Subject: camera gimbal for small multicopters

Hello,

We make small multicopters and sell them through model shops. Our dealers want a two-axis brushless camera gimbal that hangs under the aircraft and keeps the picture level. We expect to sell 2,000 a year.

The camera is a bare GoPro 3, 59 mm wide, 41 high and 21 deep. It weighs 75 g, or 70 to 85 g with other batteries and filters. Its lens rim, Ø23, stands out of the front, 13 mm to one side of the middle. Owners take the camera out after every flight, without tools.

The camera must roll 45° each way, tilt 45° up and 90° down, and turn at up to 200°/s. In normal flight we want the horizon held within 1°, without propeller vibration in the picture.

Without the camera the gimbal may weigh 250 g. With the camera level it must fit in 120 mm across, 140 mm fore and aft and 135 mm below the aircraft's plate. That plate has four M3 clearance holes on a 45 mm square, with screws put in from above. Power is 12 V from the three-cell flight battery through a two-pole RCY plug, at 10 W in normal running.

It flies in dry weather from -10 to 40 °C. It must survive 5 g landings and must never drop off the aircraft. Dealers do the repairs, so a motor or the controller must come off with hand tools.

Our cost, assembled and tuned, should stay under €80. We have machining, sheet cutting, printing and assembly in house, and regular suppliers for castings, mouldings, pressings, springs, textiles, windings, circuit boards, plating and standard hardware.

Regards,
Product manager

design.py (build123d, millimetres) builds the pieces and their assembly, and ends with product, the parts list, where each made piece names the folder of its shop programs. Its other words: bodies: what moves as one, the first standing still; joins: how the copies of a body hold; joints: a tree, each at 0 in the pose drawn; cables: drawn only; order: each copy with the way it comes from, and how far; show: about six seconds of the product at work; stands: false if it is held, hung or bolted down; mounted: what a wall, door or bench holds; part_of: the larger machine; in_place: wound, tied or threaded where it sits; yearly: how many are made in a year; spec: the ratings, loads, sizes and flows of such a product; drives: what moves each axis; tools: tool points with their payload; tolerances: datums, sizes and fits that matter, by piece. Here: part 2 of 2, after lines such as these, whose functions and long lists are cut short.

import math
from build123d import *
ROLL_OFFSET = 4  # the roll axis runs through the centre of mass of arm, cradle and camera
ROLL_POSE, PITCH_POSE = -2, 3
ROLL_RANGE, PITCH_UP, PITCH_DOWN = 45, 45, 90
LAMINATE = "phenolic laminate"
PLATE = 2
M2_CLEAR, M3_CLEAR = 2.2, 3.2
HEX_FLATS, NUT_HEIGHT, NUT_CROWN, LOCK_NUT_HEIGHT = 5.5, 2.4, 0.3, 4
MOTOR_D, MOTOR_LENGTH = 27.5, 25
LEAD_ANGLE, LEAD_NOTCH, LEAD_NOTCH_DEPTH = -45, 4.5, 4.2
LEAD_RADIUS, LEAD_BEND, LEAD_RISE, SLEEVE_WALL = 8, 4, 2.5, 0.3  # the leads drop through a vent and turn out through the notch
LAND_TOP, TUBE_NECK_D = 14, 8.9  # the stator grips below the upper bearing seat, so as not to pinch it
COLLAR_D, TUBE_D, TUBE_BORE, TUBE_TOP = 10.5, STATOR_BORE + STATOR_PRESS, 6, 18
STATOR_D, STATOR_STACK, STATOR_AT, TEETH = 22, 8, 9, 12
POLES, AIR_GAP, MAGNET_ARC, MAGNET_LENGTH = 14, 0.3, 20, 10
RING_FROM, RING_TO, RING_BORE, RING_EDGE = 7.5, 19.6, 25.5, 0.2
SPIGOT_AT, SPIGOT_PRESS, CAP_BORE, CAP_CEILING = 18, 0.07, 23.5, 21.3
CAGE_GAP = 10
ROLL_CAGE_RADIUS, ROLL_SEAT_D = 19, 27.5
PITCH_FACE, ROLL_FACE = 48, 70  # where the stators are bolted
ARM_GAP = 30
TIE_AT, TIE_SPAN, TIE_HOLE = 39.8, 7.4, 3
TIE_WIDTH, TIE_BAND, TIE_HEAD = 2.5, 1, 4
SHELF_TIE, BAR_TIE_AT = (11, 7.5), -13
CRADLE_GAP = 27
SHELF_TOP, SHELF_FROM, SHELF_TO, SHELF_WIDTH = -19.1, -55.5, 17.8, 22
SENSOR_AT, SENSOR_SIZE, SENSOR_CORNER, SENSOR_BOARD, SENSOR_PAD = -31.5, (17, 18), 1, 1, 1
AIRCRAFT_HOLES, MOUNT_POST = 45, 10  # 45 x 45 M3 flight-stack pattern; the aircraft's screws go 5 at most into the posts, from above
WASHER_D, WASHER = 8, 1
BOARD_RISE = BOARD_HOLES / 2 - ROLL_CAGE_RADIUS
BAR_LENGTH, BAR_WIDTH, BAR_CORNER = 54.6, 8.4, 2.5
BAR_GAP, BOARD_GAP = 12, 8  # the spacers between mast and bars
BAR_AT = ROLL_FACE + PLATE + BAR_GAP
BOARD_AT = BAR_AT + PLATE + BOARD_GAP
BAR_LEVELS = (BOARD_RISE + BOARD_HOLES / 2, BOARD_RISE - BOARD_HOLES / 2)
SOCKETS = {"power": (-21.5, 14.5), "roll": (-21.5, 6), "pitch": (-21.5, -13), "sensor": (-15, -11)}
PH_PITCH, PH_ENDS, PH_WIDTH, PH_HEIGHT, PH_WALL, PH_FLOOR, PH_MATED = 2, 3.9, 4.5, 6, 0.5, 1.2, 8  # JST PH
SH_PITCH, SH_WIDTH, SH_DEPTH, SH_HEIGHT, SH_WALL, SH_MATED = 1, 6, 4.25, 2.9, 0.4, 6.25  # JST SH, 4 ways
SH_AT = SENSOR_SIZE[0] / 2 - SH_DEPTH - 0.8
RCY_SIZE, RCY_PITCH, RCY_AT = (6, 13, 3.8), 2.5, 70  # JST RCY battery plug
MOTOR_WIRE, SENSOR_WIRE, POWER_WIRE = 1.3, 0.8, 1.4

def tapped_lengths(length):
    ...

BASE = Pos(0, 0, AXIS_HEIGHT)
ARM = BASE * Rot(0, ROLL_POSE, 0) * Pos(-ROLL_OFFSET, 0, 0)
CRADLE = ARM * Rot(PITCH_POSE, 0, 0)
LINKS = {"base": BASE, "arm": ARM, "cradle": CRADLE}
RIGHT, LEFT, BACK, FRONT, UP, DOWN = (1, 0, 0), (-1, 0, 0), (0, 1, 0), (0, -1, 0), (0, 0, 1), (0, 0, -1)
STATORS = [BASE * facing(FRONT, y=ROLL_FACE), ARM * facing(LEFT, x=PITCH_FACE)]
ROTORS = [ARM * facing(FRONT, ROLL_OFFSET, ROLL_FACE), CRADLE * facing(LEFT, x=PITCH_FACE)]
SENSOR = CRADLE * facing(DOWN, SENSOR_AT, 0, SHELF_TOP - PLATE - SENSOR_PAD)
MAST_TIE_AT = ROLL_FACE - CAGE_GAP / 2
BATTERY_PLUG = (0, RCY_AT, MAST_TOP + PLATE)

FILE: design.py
# ---------------------------------------------------------------- product

def point(place, *at):
    return [round(v, 3) for v in (place * Pos(*at)).position]


def toward(place, way):
    return [round(v, 6) for v in (place * Pos(way)).position - place.position]


def copies(name, first, last=None):
    return [f"{name}-{k}" for k in range(first, (last or first) + 1)]


def put(names, place=BASE, way=UP, travel=30):
    return {"put": [names] if isinstance(names, str) else names, "from": toward(place, way), "travel": travel}


def plate_piece(name):
    return {"folder": name.lower().replace(" ", "_"), "material": LAMINATE, "finish": "#1b1b1d plastic"}


def thread(d, pitch, start, end, at=(0, 0), male=False):
    return {"male": male, "d": d, "pitch": pitch, "from": [*at, start], "to": [*at, end]}


def nylon(name, grams, threads=()):
    return {"bought": f"nylon {name}", "material": "PA6", "finish": "#eef0ee plastic", "grams": grams, "threads": list(threads)}


def nylon_standoff(length, grams):
    return nylon(f"hex standoff M3x{length} female-female", grams, [thread(3, 0.5, *span) for span in tapped_lengths(length)])


def connector(name, grams, finish="#f2efe6 plastic"):
    return {"bought": name, "material": "PA6", "finish": finish, "grams": grams}


def stator_copies(n):
    return [f"Motor base-{n}", f"Stator stack-{n}", f"Stator winding-{n}", f"Lead sleeve-{n}", *copies("Bearing outer ring", 2 * n - 1, 2 * n), *copies("Stator screw", 4 * n - 3, 4 * n)]


def magnets(n):
    return copies("Magnet", POLES * (n - 1) + 1, POLES * n)


def rotor_copies(n):
    return [f"Motor shaft-{n}", f"Bell cap-{n}", f"Flux ring-{n}", f"Shim-{n}", f"Shaft clip-{n}", *magnets(n),
            *copies("Bearing inner ring", 2 * n - 1, 2 * n), *copies("Bell screw", 4 * n - 3, 4 * n)]


def motor_joins(n):
    return [[f"Stator stack-{n}", f"Motor base-{n}", "press"], [f"Motor shaft-{n}", f"Bell cap-{n}", "press"], [f"Bell cap-{n}", f"Flux ring-{n}", "press"],
            [f"Shaft clip-{n}", f"Motor shaft-{n}", "snap"], [f"Lead sleeve-{n}", f"Motor base-{n}", "glue"], *[[m, f"Flux ring-{n}", "glue"] for m in magnets(n)],
            *[[ring, f"Motor base-{n}", "glue"] for ring in copies("Bearing outer ring", 2 * n - 1, 2 * n)],
            # The inner rings are a hand push fit, and their balls hold them against the shoulder and the shim
            *[[ring, f"Motor shaft-{n}", "press"] for ring in copies("Bearing inner ring", 2 * n - 1, 2 * n)]]


def motor_steps(n, name):
    at = ROTORS[n - 1]
    return [{"group": f"{name} bell", "steps": [
                {"put": [f"Bell cap-{n}"]}, put(f"Motor shaft-{n}", at, DOWN, 12), put(f"Flux ring-{n}", at, DOWN),
                # The north poles go into every other pocket, then the south poles between them
                put(magnets(n)[::2], at, DOWN), put(magnets(n)[1::2], at, DOWN)]},
            {"group": f"{name} motor", "steps": [
                {"put": [f"Motor base-{n}"]}, put([f"Stator stack-{n}", f"Stator winding-{n}"], at, UP, 15), {"put": [f"Lead sleeve-{n}"], "in_place": "threaded"},
                # The shaft goes in while the retaining compound is wet, and lines the two bearings up
                put([f"Bearing outer ring-{2 * n - 1}", f"Bearing inner ring-{2 * n - 1}"], at, DOWN, 8),
                put([f"Bearing outer ring-{2 * n}", f"Bearing inner ring-{2 * n}"], at, UP, 8),
                put(f"@{name} bell", at, UP), put(f"Shim-{n}", at, DOWN, 6), put(f"Shaft clip-{n}", at * Rot(0, 0, 225), LEFT, 20)]}]


def lead(d, colours, route):
    """Wires side by side along a route of (link, middle, heading, step from one wire to the next)."""
    return [{"d": d, "finish": f"{colour} plastic",
             "through": [[link, point(LINKS[link], Vector(at) + Vector(step) * (k - (len(colours) - 1) / 2)), toward(LINKS[link], Vector(heading).normalized())]
                         for link, at, heading, step in route]} for k, colour in enumerate(colours)]


def out_of_motor(link, stator, step):
    at = LINKS[link].inverse() * stator * Rot(0, 0, LEAD_ANGLE)
    return [(link, point(at, radius, 0, height), toward(at, way), toward(at, (0, step, 0)))
            for radius, height, way in ((LEAD_RADIUS, RING_FROM, DOWN), (LEAD_RADIUS, LEAD_RISE + LEAD_BEND, DOWN),
                                        (LEAD_RADIUS + LEAD_BEND, LEAD_RISE, RIGHT), (MOTOR_D / 2, LEAD_RISE, RIGHT))]


def into_plug(name):
    x, z = SOCKETS[name]
    return "base", (x, BOARD_AT - PH_MATED + 1, z + BOARD_RISE), BACK, (0, 0, PH_PITCH)


BLACK, RED, WHITE, YELLOW = "#161616", "#e0262b", "#f6f4ec", "#e8c21c"
PHASES = [BLACK, RED, WHITE]
UNDER_ARM, UNDER_MAST = -ARM_GAP / 2 - PLATE, -ROLL_CAGE_RADIUS - BAR_WIDTH / 2
# The service loop across the roll joint, from the arm's tie to the mast's: link, middle, heading. It is 97 long,
# and the way between the ties is about 32 at 45 degrees of roll, 43 at 90 and 70 with the arm upside down
ROLL_LOOP = [
    *[("arm", (ROLL_OFFSET, TIE_AT + side * TIE_WIDTH / 2, UNDER_ARM), BACK) for side in (-1, 1)],
    ("arm", (ROLL_OFFSET - 2, 46.5, -18.4), (-0.7, 1, -0.5)), ("arm", (ROLL_OFFSET - 8, 50, -21.2), (-1, 0.15, -0.35)),
    ("base", (-34, 56.5, -23.6), (-0.7, 0.7, 0)), ("base", (-35.2, 65.2, -23.6), (0.5, 0.9, 0)), ("base", (-29, 68.8, -23.6), RIGHT),
    ("base", (-23.6, 66.6, -23.6), (0.7, -0.7, 0)), ("base", (-14.5, 58.2, -23.8), (0.75, -0.65, 0)), ("base", (-8, 56, -23.8), RIGHT),
    ("base", (-2.3, 58.3, -23.5), (0.7, 0.7, 0.05)), *[("base", (0, MAST_TIE_AT + side * TIE_WIDTH / 2, UNDER_MAST), BACK) for side in (-1, 1)]]


def round_the_loop(below, step):
    """A flat row of wires that follows the service loop, so far below its line."""
    return [(link, Vector(at) - Vector(0, 0, below), heading, Vector(heading).cross(Vector(UP)).normalized() * step) for link, at, heading in ROLL_LOOP]


ROLL_LEAD = [
    *out_of_motor("base", STATORS[0], MOTOR_WIRE), ("base", (15, 65.5, -11.3), (0.8, -0.5, 0.2), (0.3, 0.8, 1)), ("base", (17.6, 62.5, -5), (-0.2, 0.1, 1), (0.1, 1.3, -0.1)),
    ("base", (16.2, 63, 4), (-0.3, 0.2, 1), (-0.8, 1, 0)), ("base", (12.2, 66, 12.7), (-1, 0.3, 1.1), (-0.9, 0, -0.9)), ("base", (1, 66.5, 18.5), LEFT, (0, 0, -1.3)),
    ("base", (-7, 66, 18.5), LEFT, (0, 0.9, -0.9)), ("base", (-14.5, 71, 18.3), (-0.5, 1, -0.2), (1.2, 0.6, 0)),
    ("base", (-19.5, 78, 13), (-0.5, 0.7, -0.8), (0, 1.1, 1.1)), into_plug("roll")]
PITCH_LEAD = [
    *out_of_motor("arm", STATORS[1], -MOTOR_WIRE), ("arm", (45.1, -11.7, -14), (0, -0.1, -1), (0.7, 1.1, -0.2)), ("arm", (45.9, -8.7, -19.8), (0.2, 0.8, -0.5), (1.3, -0.3, 0)),
    ("arm", (45.7, -1.5, -21.5), (-0.2, 1, 0.1), (0, 0.1, -1.3)), ("arm", (43.6, 6.5, -21.6), (-0.4, 1, 0), (-1.2, -0.5, 0)),
    ("arm", (37, 17, -22), (-0.6, 0.8, 0.05), (-1, -0.8, 0)), ("arm", (25, 30.5, -19), (-1, 0.3, 0.1), (-0.4, -1.2, 0)),
    ("arm", (12, 31.5, -18), (-1, 0.1, 0), (-0.1, -1.3, 0)), ("arm", (6.2, 33.6, -17.7), (-0.75, 0.7, 0), (-0.9, -0.95, 0)), *round_the_loop(MOTOR_WIRE / 2, -MOTOR_WIRE),
    ("base", (-9, 76, -23.5), (-1, 0.2, 0.3), (0, -1.1, 0.7)), ("base", (-19, 77, -14.5), (-0.6, 0.5, 1), (0.6, -1, 0.7)), into_plug("pitch")]
SENSOR_LEAD = [
    ("cradle", (SENSOR_AT + SH_AT + SH_MATED, 0, -24.45), RIGHT, (0, -SH_PITCH, 0)), ("cradle", (-7, 3.5, -24.9), (1, 0.3, 0), (0.3, -0.85, 0)),
    ("cradle", (2.5, 6.8, -23.8), (1, 0.1, 0.5), (0, -0.9, 0)), ("cradle", (*SHELF_TIE, SHELF_TOP - PLATE - SENSOR_WIRE / 2), RIGHT, (0, -0.9, 0)),
    ("cradle", (26, 8.3, -21.6), (1, 0.2, 0.1), (0.2, -0.9, 0)), ("arm", (31.5, 15.5, -14), (0, 0.5, 1), (0.9, 0, 0)),
    ("arm", (31, 21.5, -5), BACK, (0.9, 0, 0)), ("arm", (29, 25.5, -12), (-0.2, 0, -1), (0.9, 0, 0)),
    ("arm", (23, 26.5, -21.5), (-1, 0.4, -0.1), (0.3, 0.8, 0)), ("arm", (11, 31.5, -19.6), (-1, 0.3, 0.1), (0.3, 0.8, 0)),
    *round_the_loop(MOTOR_WIRE + SENSOR_WIRE / 2, 0.9),
    ("base", (-7, 79, -24), (-0.6, 0.3, 0.7), (0.3, 0.8, 0)), ("base", (-12, 79.5, -12.5), (-0.5, 0.3, 1), (0, 0.7, 0.9)), into_plug("sensor")]
POWER_LEAD = [
    ("base", (0, BATTERY_PLUG[1], BATTERY_PLUG[2] + RCY_SIZE[2] / 2), BACK, (RCY_PITCH, 0, 0)), ("base", (0, 83, 61), DOWN, (1.5, 0, 0)),
    ("base", (2, 81, 43), (-0.1, 0, -1), (1.5, 0, 0)),
    *[("base", (BAR_TIE_AT + side * TIE_WIDTH / 2, BAR_AT - POWER_WIRE / 2, BAR_LEVELS[0]), LEFT, (0, 0, -POWER_WIRE)) for side in (1, -1)],
    ("base", (-20, 77.2, 26.6), FRONT, (0, 0, -POWER_WIRE)), ("base", (-20.3, 71.4, 20.8), DOWN, (0, POWER_WIRE, 0)),
    ("base", (-21.5, 77.2, 15.4), (-0.1, 1, 0.1), (0, 0, POWER_WIRE)), into_plug("power")]


product = {
    "name": "Two-axis brushless gimbal for GoPro 3, fibreglass",
    "yearly": 2000,
    "part_of": "multicopter",
    "stands": False,
    "mounted": copies("Mount post", 1, 4),
    "pieces": {
        **{name: plate_piece(name) for name in (
            "Top plate", "Damper plate", "Mast cheek", "Roll stator plate", "Roll cage plate", "Board bar", "Roll rotor plate", "Arm plate",
            "Pitch cage plate", "Pitch disc", "Pitch rotor plate", "Cradle frame", "Camera shelf", "Lens ring")},
        "Loop strap": {"folder": "loop_strap", "material": "fabric", "finish": "#ff8a1c fabric"},
        "Hook strap": {"folder": "hook_strap", "material": "fabric", "finish": "#ff7514 fabric"},
        "Seam": {"bought": "polyester sewing thread", "material": "fabric", "finish": "#3a2630 fabric", "grams": 0.01},
        "Sensor pad": {"folder": "sensor_pad", "material": "foam", "finish": "dark grey foam"},
        "Controller": {"folder": "controller", "material": "FR4", "finish": "#13803a plastic"},
        "Sensor board": {"folder": "sensor_board", "material": "FR4", "finish": "#13803a plastic"},
        "Motor base": {"folder": "motor_base", "material": "aluminium 6061-T6", "finish": "aluminium"},
        "Bell cap": {"folder": "bell_cap", "material": "aluminium 6061-T6", "finish": "aluminium"},
        "Flux ring": {"folder": "flux_ring", "material": "free-cutting steel 11SMnPb30", "finish": "blackened steel"},
        "Motor shaft": {"folder": "motor_shaft", "material": "stainless steel 420", "finish": "stainless steel"},
        "Stator stack": {"bought": "wound motor stator 2208, 12 slots, 120 rpm/V, 14.4 ohm, 12 V", "material": "electrical steel M270-35A", "finish": "steel", "grams": 10},
        "Stator winding": {"bought": "wound motor stator 2208, 12 slots, 120 rpm/V, 14.4 ohm, 12 V", "material": "copper", "finish": "copper", "grams": 4.5},
        "Lead sleeve": {"bought": "heat-shrink sleeve 3.2 x 9", "material": "rubber", "finish": "black rubber", "grams": 0.03},
        "Magnet": {"bought": "NdFeB arc magnet N42, 10 x 4.2 x 1.4, nickel plated", "material": "steel", "finish": "nickel", "grams": 0.45},
        "Bearing outer ring": {"bought": "BEARING 683"},
        "Bearing inner ring": {"bought": "BEARING 683"},
        "Shim": {"bought": "brass shim washer 3 x 4.5 x 0.3", "material": "brass C260", "finish": "brass", "grams": 0.02},
        "Shaft clip": {"bought": "DIN6799 2.3", "finish": "stainless steel"},
        "Damper ball": {"bought": "gimbal damper ball 16 x 13, for 8.5 mm holes, 40 Shore A", "material": "rubber", "finish": "black rubber", "grams": 2.3},
        "Cage standoff": nylon_standoff(CAGE_GAP, 0.22),
        "Cradle standoff": nylon_standoff(CRADLE_GAP, 0.7),
        "Arm standoff": nylon_standoff(ARM_GAP, 0.75),
        "Mast spacer": nylon(f"hex spacer {CAGE_GAP} long, bore {M3_CLEAR}", 0.21),
        "Bar spacer": nylon(f"hex spacer {BAR_GAP} long, bore {M3_CLEAR}", 0.25),
        "Mount post": {"bought": f"aluminium hex standoff M3x{MOUNT_POST} female-female", "material": "aluminium 6061-T6", "finish": "aluminium", "grams": 0.52,
                       "threads": [thread(3, 0.5, *span) for span in tapped_lengths(MOUNT_POST)]},
        "Board spacer": nylon(f"hex spacer {BOARD_GAP} long, bore {M3_CLEAR}", 0.17),
        "Board nut": nylon("hexagon nut M3", 0.05, [thread(3, 0.5, 0, NUT_HEIGHT)]),
        "Board washer": nylon(f"washer {M3_CLEAR} x {WASHER_D} x {WASHER}", 0.05),
        "Board screw": nylon("pan head screw M3x16", 0.18, [thread(3, 0.5, 0, -16, male=True)]),
        # Stator, bell, mast and post screws go in with medium thread locker, and so do the aircraft's; threads in nylon hold by their own drag
        "Stator screw": {"bought": "ISO7380 M3x6", "finish": "blackened steel"},
        "Pitch cage screw": {"bought": "ISO7380 M3x6", "finish": "blackened steel"},  # two share each 10 mm standoff: 4 mm of nylon thread, about 450 N
        "Post screw": {"bought": "ISO7380 M3x6", "finish": "blackened steel"},
        "Upper bar bolt": {"bought": "ISO7380 M3x25", "finish": "blackened steel"},
        "Lower bar bolt": {"bought": "ISO7380 M3x35", "finish": "blackened steel"},
        "Lock nut": {"bought": "ISO10511 M3"},
        **{name: {"bought": "ISO7380 M3x8", "finish": "blackened steel"} for name in ("Arm screw", "Cradle screw")},
        "Mast screw": {"bought": "ISO7380 M3x10", "finish": "blackened steel"},  # tightened to 0.15 N m, which the nut's ledges bear
        "Mast nut": {"bought": "square nut M3, 5.5 x 2.4", "material": "steel", "finish": "zinc steel", "grams": 0.45, "threads": [thread(3, 0.5, 0, NUT_HEIGHT)]},
        "Bell screw": {"bought": "ISO7045 M2x5"},
        **{name: connector("cable tie 2.5 x 80", 0.12, "black plastic") for name in ("Shelf tie", "Arm tie", "Mast tie", "Bar tie")},
        **{name: connector("cable tie 2.5 x 100, 80 N, UV-resistant", 0.2, "black plastic") for name in ("Safety tie", "Cheek tie")},
        "Power socket": connector("JST B2B-PH-K header socket, 2 A", 0.12),
        "Motor socket": connector("JST B3B-PH-K header socket, 2 A", 0.16),
        "Sensor socket": connector("JST B4B-PH-K header socket, 2 A", 0.2),
        "Power plug": connector("JST PHR-2 plug, 2 A", 0.12),
        "Motor plug": connector("JST PHR-3 plug, 2 A", 0.16),
        "Sensor plug": connector("JST PHR-4 plug, 2 A", 0.2),
        "IMU socket": connector("JST SM04B-SRSS header socket, 1 A", 0.08),
        "IMU plug": connector("JST SHR-04V plug, 1 A", 0.05),
        "Battery plug": connector("JST RCY battery plug, 12 V 3 A", 0.4, "#c4201c plastic"),
    },
    "bodies": {
        "base": ["Top plate-1"],
        "arm": ["Roll rotor plate-1", "Pitch cage plate-1", "Pitch disc-1", "Arm tie-1", *copies("Arm plate", 1, 2), *copies("Arm standoff", 1, 3),
                *copies("Arm screw", 1, 6), *copies("Cage standoff", 1, 3), *copies("Pitch cage screw", 1, 6), *rotor_copies(1), *stator_copies(2)],
        "cradle": ["Pitch rotor plate-1", "Camera shelf-1", "Lens ring-1", "Loop strap-1", "Hook strap-1", "Sensor pad-1", "Sensor board-1", "IMU socket-1",
                   "IMU plug-1", "Shelf tie-1", *copies("Seam", 1, 2), *copies("Cradle frame", 1, 2), *copies("Cradle standoff", 1, 2), *copies("Cradle screw", 1, 4), *rotor_copies(2)],
    },
    "joins": [
        *motor_joins(1), *motor_joins(2),
        *[[ball, plate, "snap"] for ball in copies("Damper ball", 1, 4) for plate in ("Top plate-1", "Damper plate-1")],
        *[[f"Safety tie-{k}", f"Damper ball-{k}", "linked"] for k in range(1, 5)],
        # Epoxy fills the slots round the tabs, so that nothing has play between the motors and the sensor
        *[[side, web, "glue"] for side in copies("Mast cheek", 1, 2) for web in ("Roll stator plate-1", "Roll cage plate-1")],
        *[[side, web, "glue"] for side in copies("Arm plate", 1, 2) for web in ("Roll rotor plate-1", "Pitch cage plate-1")],
        *[[side, web, "glue"] for side in copies("Cradle frame", 1, 2) for web in ("Pitch rotor plate-1", "Camera shelf-1")],
        *[[f"Mast nut-{k}", f"Mast cheek-{k}", "glue"] for k in (1, 2)],  # each nut is bonded to its ledges before the cheek goes on
        *[[socket, "Controller-1", "solder"] for socket in ("Power socket-1", "Motor socket-1", "Motor socket-2", "Sensor socket-1")],
        # Plugs are pushed in by hand and held by their friction ramps
        *[[f"{kind} plug-{n}", f"{kind} socket-{n}", "press"] for kind, n in (("Power", 1), ("Motor", 1), ("Motor", 2), ("Sensor", 1), ("IMU", 1))],
        ["IMU socket-1", "Sensor board-1", "solder"],
        ["Sensor board-1", "Sensor pad-1", "glue"], ["Sensor pad-1", "Camera shelf-1", "glue"],  # the pad is self-adhesive on both faces
        # Each strap is folded through a slot of the ring and sewn to itself
        ["Loop strap-1", "Lens ring-1", "sew"], ["Hook strap-1", "Lens ring-1", "sew"], ["Seam-1", "Loop strap-1", "sew"], ["Seam-2", "Hook strap-1", "sew"],
        # The hook strap is threaded through both frames and under the shelf, and closes on the loop strap behind the camera
        ["Hook strap-1", "Cradle frame-2", "tie"],
        ["Shelf tie-1", "Camera shelf-1", "tie"], ["Arm tie-1", "Arm plate-1", "tie"], ["Mast tie-1", "Mast spacer-1", "tie"], ["Bar tie-1", "Board bar-1", "tie"],
        ["Cheek tie-1", "Damper plate-1", "tie"],
    ],
    "joints": [
        {"name": "roll", "type": "hinge", "on": "base", "moves": "arm", "at": point(BASE, 0, ROLL_FACE - STATOR_AT, 0), "axis": list(BACK),
         "range": [-ROLL_RANGE - ROLL_POSE, ROLL_RANGE - ROLL_POSE]},
        {"name": "pitch", "type": "hinge", "on": "arm", "moves": "cradle", "at": point(ARM, PITCH_FACE - STATOR_AT, 0, 0), "axis": toward(ARM, RIGHT),
         "range": [-PITCH_UP - PITCH_POSE, PITCH_DOWN - PITCH_POSE]},
    ],
    # Direct drive at 0.08 N m/A: 0.35 A continuous, 0.83 A stalled on 12 V. There are no stops or encoders: the ranges are those of use.
    # Unpowered, a balanced camera stays where it is; without one the arm hangs at 90 degrees, on a slack service loop.
    "drives": [{"joint": joint, "by": [f"Stator stack-{n}", f"Flux ring-{n}"], "rated": 0.028, "peak": 0.066, "speed": 200, "brake": False}
               for n, joint in ((1, "roll"), (2, "pitch"))],
    # The middle of a GoPro 3, 59 x 41 x 21: with it, the centre of mass lies within 0.3 of both axes
    "tools": [{"on": "Camera shelf-1", "at": point(CRADLE, -22, 0, 1.5), "payload_kg": 0.075}],
    # Supply: 12 V (three cells of the aircraft's battery), 0.8 A running and 1.7 A with both motors stalled, by the battery plug and power lead to J1 and the resettable fuse F1 (holds 1.1 A, trips at 1.95 A).
    # Rails on the controller: 12 V to three DRV8313 drivers (1.75 A each, with dead time and thermal cut-out); 5 V, 0.15 A (1 W in U2) for the receiver header and U3; 3.3 V, 0.08 A from U3 for processor and sensor.
    # Roll motor: U5, J2, roll lead. Pitch motor: U7, J3, pitch lead. U6 and J4 are spare, for a yaw motor.
    # A shunt under each driver gives the processor what the motor draws; it cuts a blocked motor back to 0.35 A (1.8 W) after two seconds.
    # Sensor: MPU-6050 on 3.3 V and I2C, J5, sensor lead. There is no brake, encoder, fan or stop button: pulling the battery plug cuts the drives.
    "cables": [*lead(MOTOR_WIRE, PHASES, ROLL_LEAD), *lead(MOTOR_WIRE, PHASES, PITCH_LEAD),
               *lead(SENSOR_WIRE, [RED, BLACK, YELLOW, WHITE], SENSOR_LEAD), *lead(POWER_WIRE, [BLACK, RED], POWER_LEAD)],
    "order": [
        *motor_steps(1, "roll"), *motor_steps(2, "pitch"),
        {"group": "sensor", "steps": [{"put": ["Sensor board-1"]}, put("IMU socket-1", SENSOR, UP, 10), put("Sensor pad-1", SENSOR, DOWN, 10)]},
        {"group": "controller", "steps": [{"put": ["Controller-1"]}, put(["Power socket-1", "Motor socket-1", "Motor socket-2", "Sensor socket-1"], BASE, FRONT, 15)]},
        {"group": "cradle", "steps": [
            {"put": ["Cradle frame-1"]}, put(copies("Cradle standoff", 1, 2), CRADLE, FRONT), put(copies("Cradle screw", 1, 2), CRADLE, BACK, 12),
            put(["Pitch rotor plate-1", "Camera shelf-1"], CRADLE, FRONT, 35), put("Cradle frame-2", CRADLE, FRONT, 12),
            put(copies("Cradle screw", 3, 4), CRADLE, FRONT, 12), put("@sensor", CRADLE, DOWN, 15), put("IMU plug-1", CRADLE, RIGHT, 8)]},
        {"group": "pitch cage", "steps": [
            {"put": ["Pitch disc-1"]}, put("@pitch motor", ARM, LEFT), put(copies("Stator screw", 5, 8), ARM, RIGHT, 12),
            put(copies("Cage standoff", 1, 3), ARM, LEFT), put(copies("Pitch cage screw", 4, 6), ARM, RIGHT, 12),
            put("Pitch cage plate-1", ARM, LEFT), put(copies("Pitch cage screw", 1, 3), ARM, LEFT, 12)]},
        {"group": "arm", "steps": [
            {"put": ["Arm plate-1"]}, put(copies("Arm standoff", 1, 3), ARM), put(copies("Arm screw", 1, 3), ARM, DOWN, 12),
            put(["Roll rotor plate-1", "@pitch cage"], ARM, UP, 45), put("Arm plate-2", ARM), put(copies("Arm screw", 4, 6), ARM, UP, 12)]},
        {"group": "mount", "steps": [{"put": ["Top plate-1"]}, put(copies("Mount post", 1, 4)), put(copies("Post screw", 1, 4), BASE, DOWN, 12)]},
        {"group": "dampers", "steps": [
            {"put": ["Damper plate-1"]}, put(copies("Damper ball", 1, 4)), put("@mount"), {"put": copies("Safety tie", 1, 4), "in_place": "tied"}]},
        *[{"group": f"cheek {k}", "steps": [{"put": [f"Mast cheek-{k}"]}, put(f"Mast nut-{k}", BASE, RIGHT, 10)]} for k in (1, 2)],
        {"put": ["Roll stator plate-1"]}, put("@roll motor", BASE, FRONT), put(copies("Stator screw", 1, 4), BASE, BACK, 12),
        put(copies("Bar spacer", 1, 2), BASE, BACK, 15), put(copies("Board bar", 1, 2), BASE, BACK, 15),
        put(["Upper bar bolt-1", "Lower bar bolt-1"], BASE, BACK, 40), put("Lock nut-1", BASE, FRONT), put("Mast spacer-1", BASE, FRONT),
        put("Roll cage plate-1", BASE, FRONT), put("Lock nut-2", BASE, FRONT, 12),
        put("@cheek 1", BASE, RIGHT), put("@cheek 2", BASE, LEFT), put("@dampers"), put(copies("Mast screw", 1, 2)),
        {"put": ["Cheek tie-1"], "in_place": "tied"},
        put(copies("Board spacer", 1, 4), BASE, BACK, 12), put("@controller", BASE, BACK),
        put(copies("Board washer", 1, 4), BASE, BACK, 8), put(copies("Board screw", 1, 4), BASE, BACK, 20), put(copies("Board nut", 1, 4), BASE, FRONT, 8),
        put("@arm", BASE, FRONT), put(copies("Bell screw", 1, 4), BASE, FRONT, 12),
        put("@cradle", CRADLE, LEFT), put(copies("Bell screw", 5, 8), CRADLE, LEFT, 12),
        put(["Power plug-1", "Motor plug-1", "Motor plug-2", "Sensor plug-1"], BASE, FRONT, 6), put("Battery plug-1", BASE, BACK, 25),
        {"put": ["Shelf tie-1", "Arm tie-1", "Mast tie-1", "Bar tie-1"], "in_place": "tied"},
        put("Lens ring-1", CRADLE, FRONT), {"put": ["Hook strap-1"], "in_place": "threaded"},
        {"put": ["Loop strap-1"], "in_place": "threaded"}, {"put": copies("Seam", 1, 2), "in_place": "threaded"},
    ],
    "show": [{"move": {"roll": 30, "pitch": -10}, "seconds": 1}, {"move": {"roll": -28, "pitch": 15}, "seconds": 1.4},
             {"move": {"roll": 2, "pitch": 85}, "seconds": 1.4}, {"move": {"roll": 10, "pitch": -35}, "seconds": 1.6}, {"move": {"roll": 0, "pitch": 0}, "seconds": 0.8}],
    # The press fits of stator and flux ring are held closer than usual, so that they stay tight in frost
    "tolerances": {
        "Motor base": {"features": [{"at": [TUBE_D / 2, 0, (STATOR_AT + LAND_TOP) / 2], "size": [-0.01, 0], "ra": 0.8}]},
        "Bell cap": {"features": [{"at": [(RING_BORE + SPIGOT_PRESS) / 2, 0, (SPIGOT_AT + RING_TO) / 2], "size": "h7"}]},
        "Flux ring": {"features": [{"at": [RING_BORE / 2, 0, (SPIGOT_AT + RING_TO) / 2], "size": "H7"}]},
    },
    "spec": {"grams": 220, "volts": 12, "watts": 10, "mates": [["Top plate-1", "holes 45"]]},
}
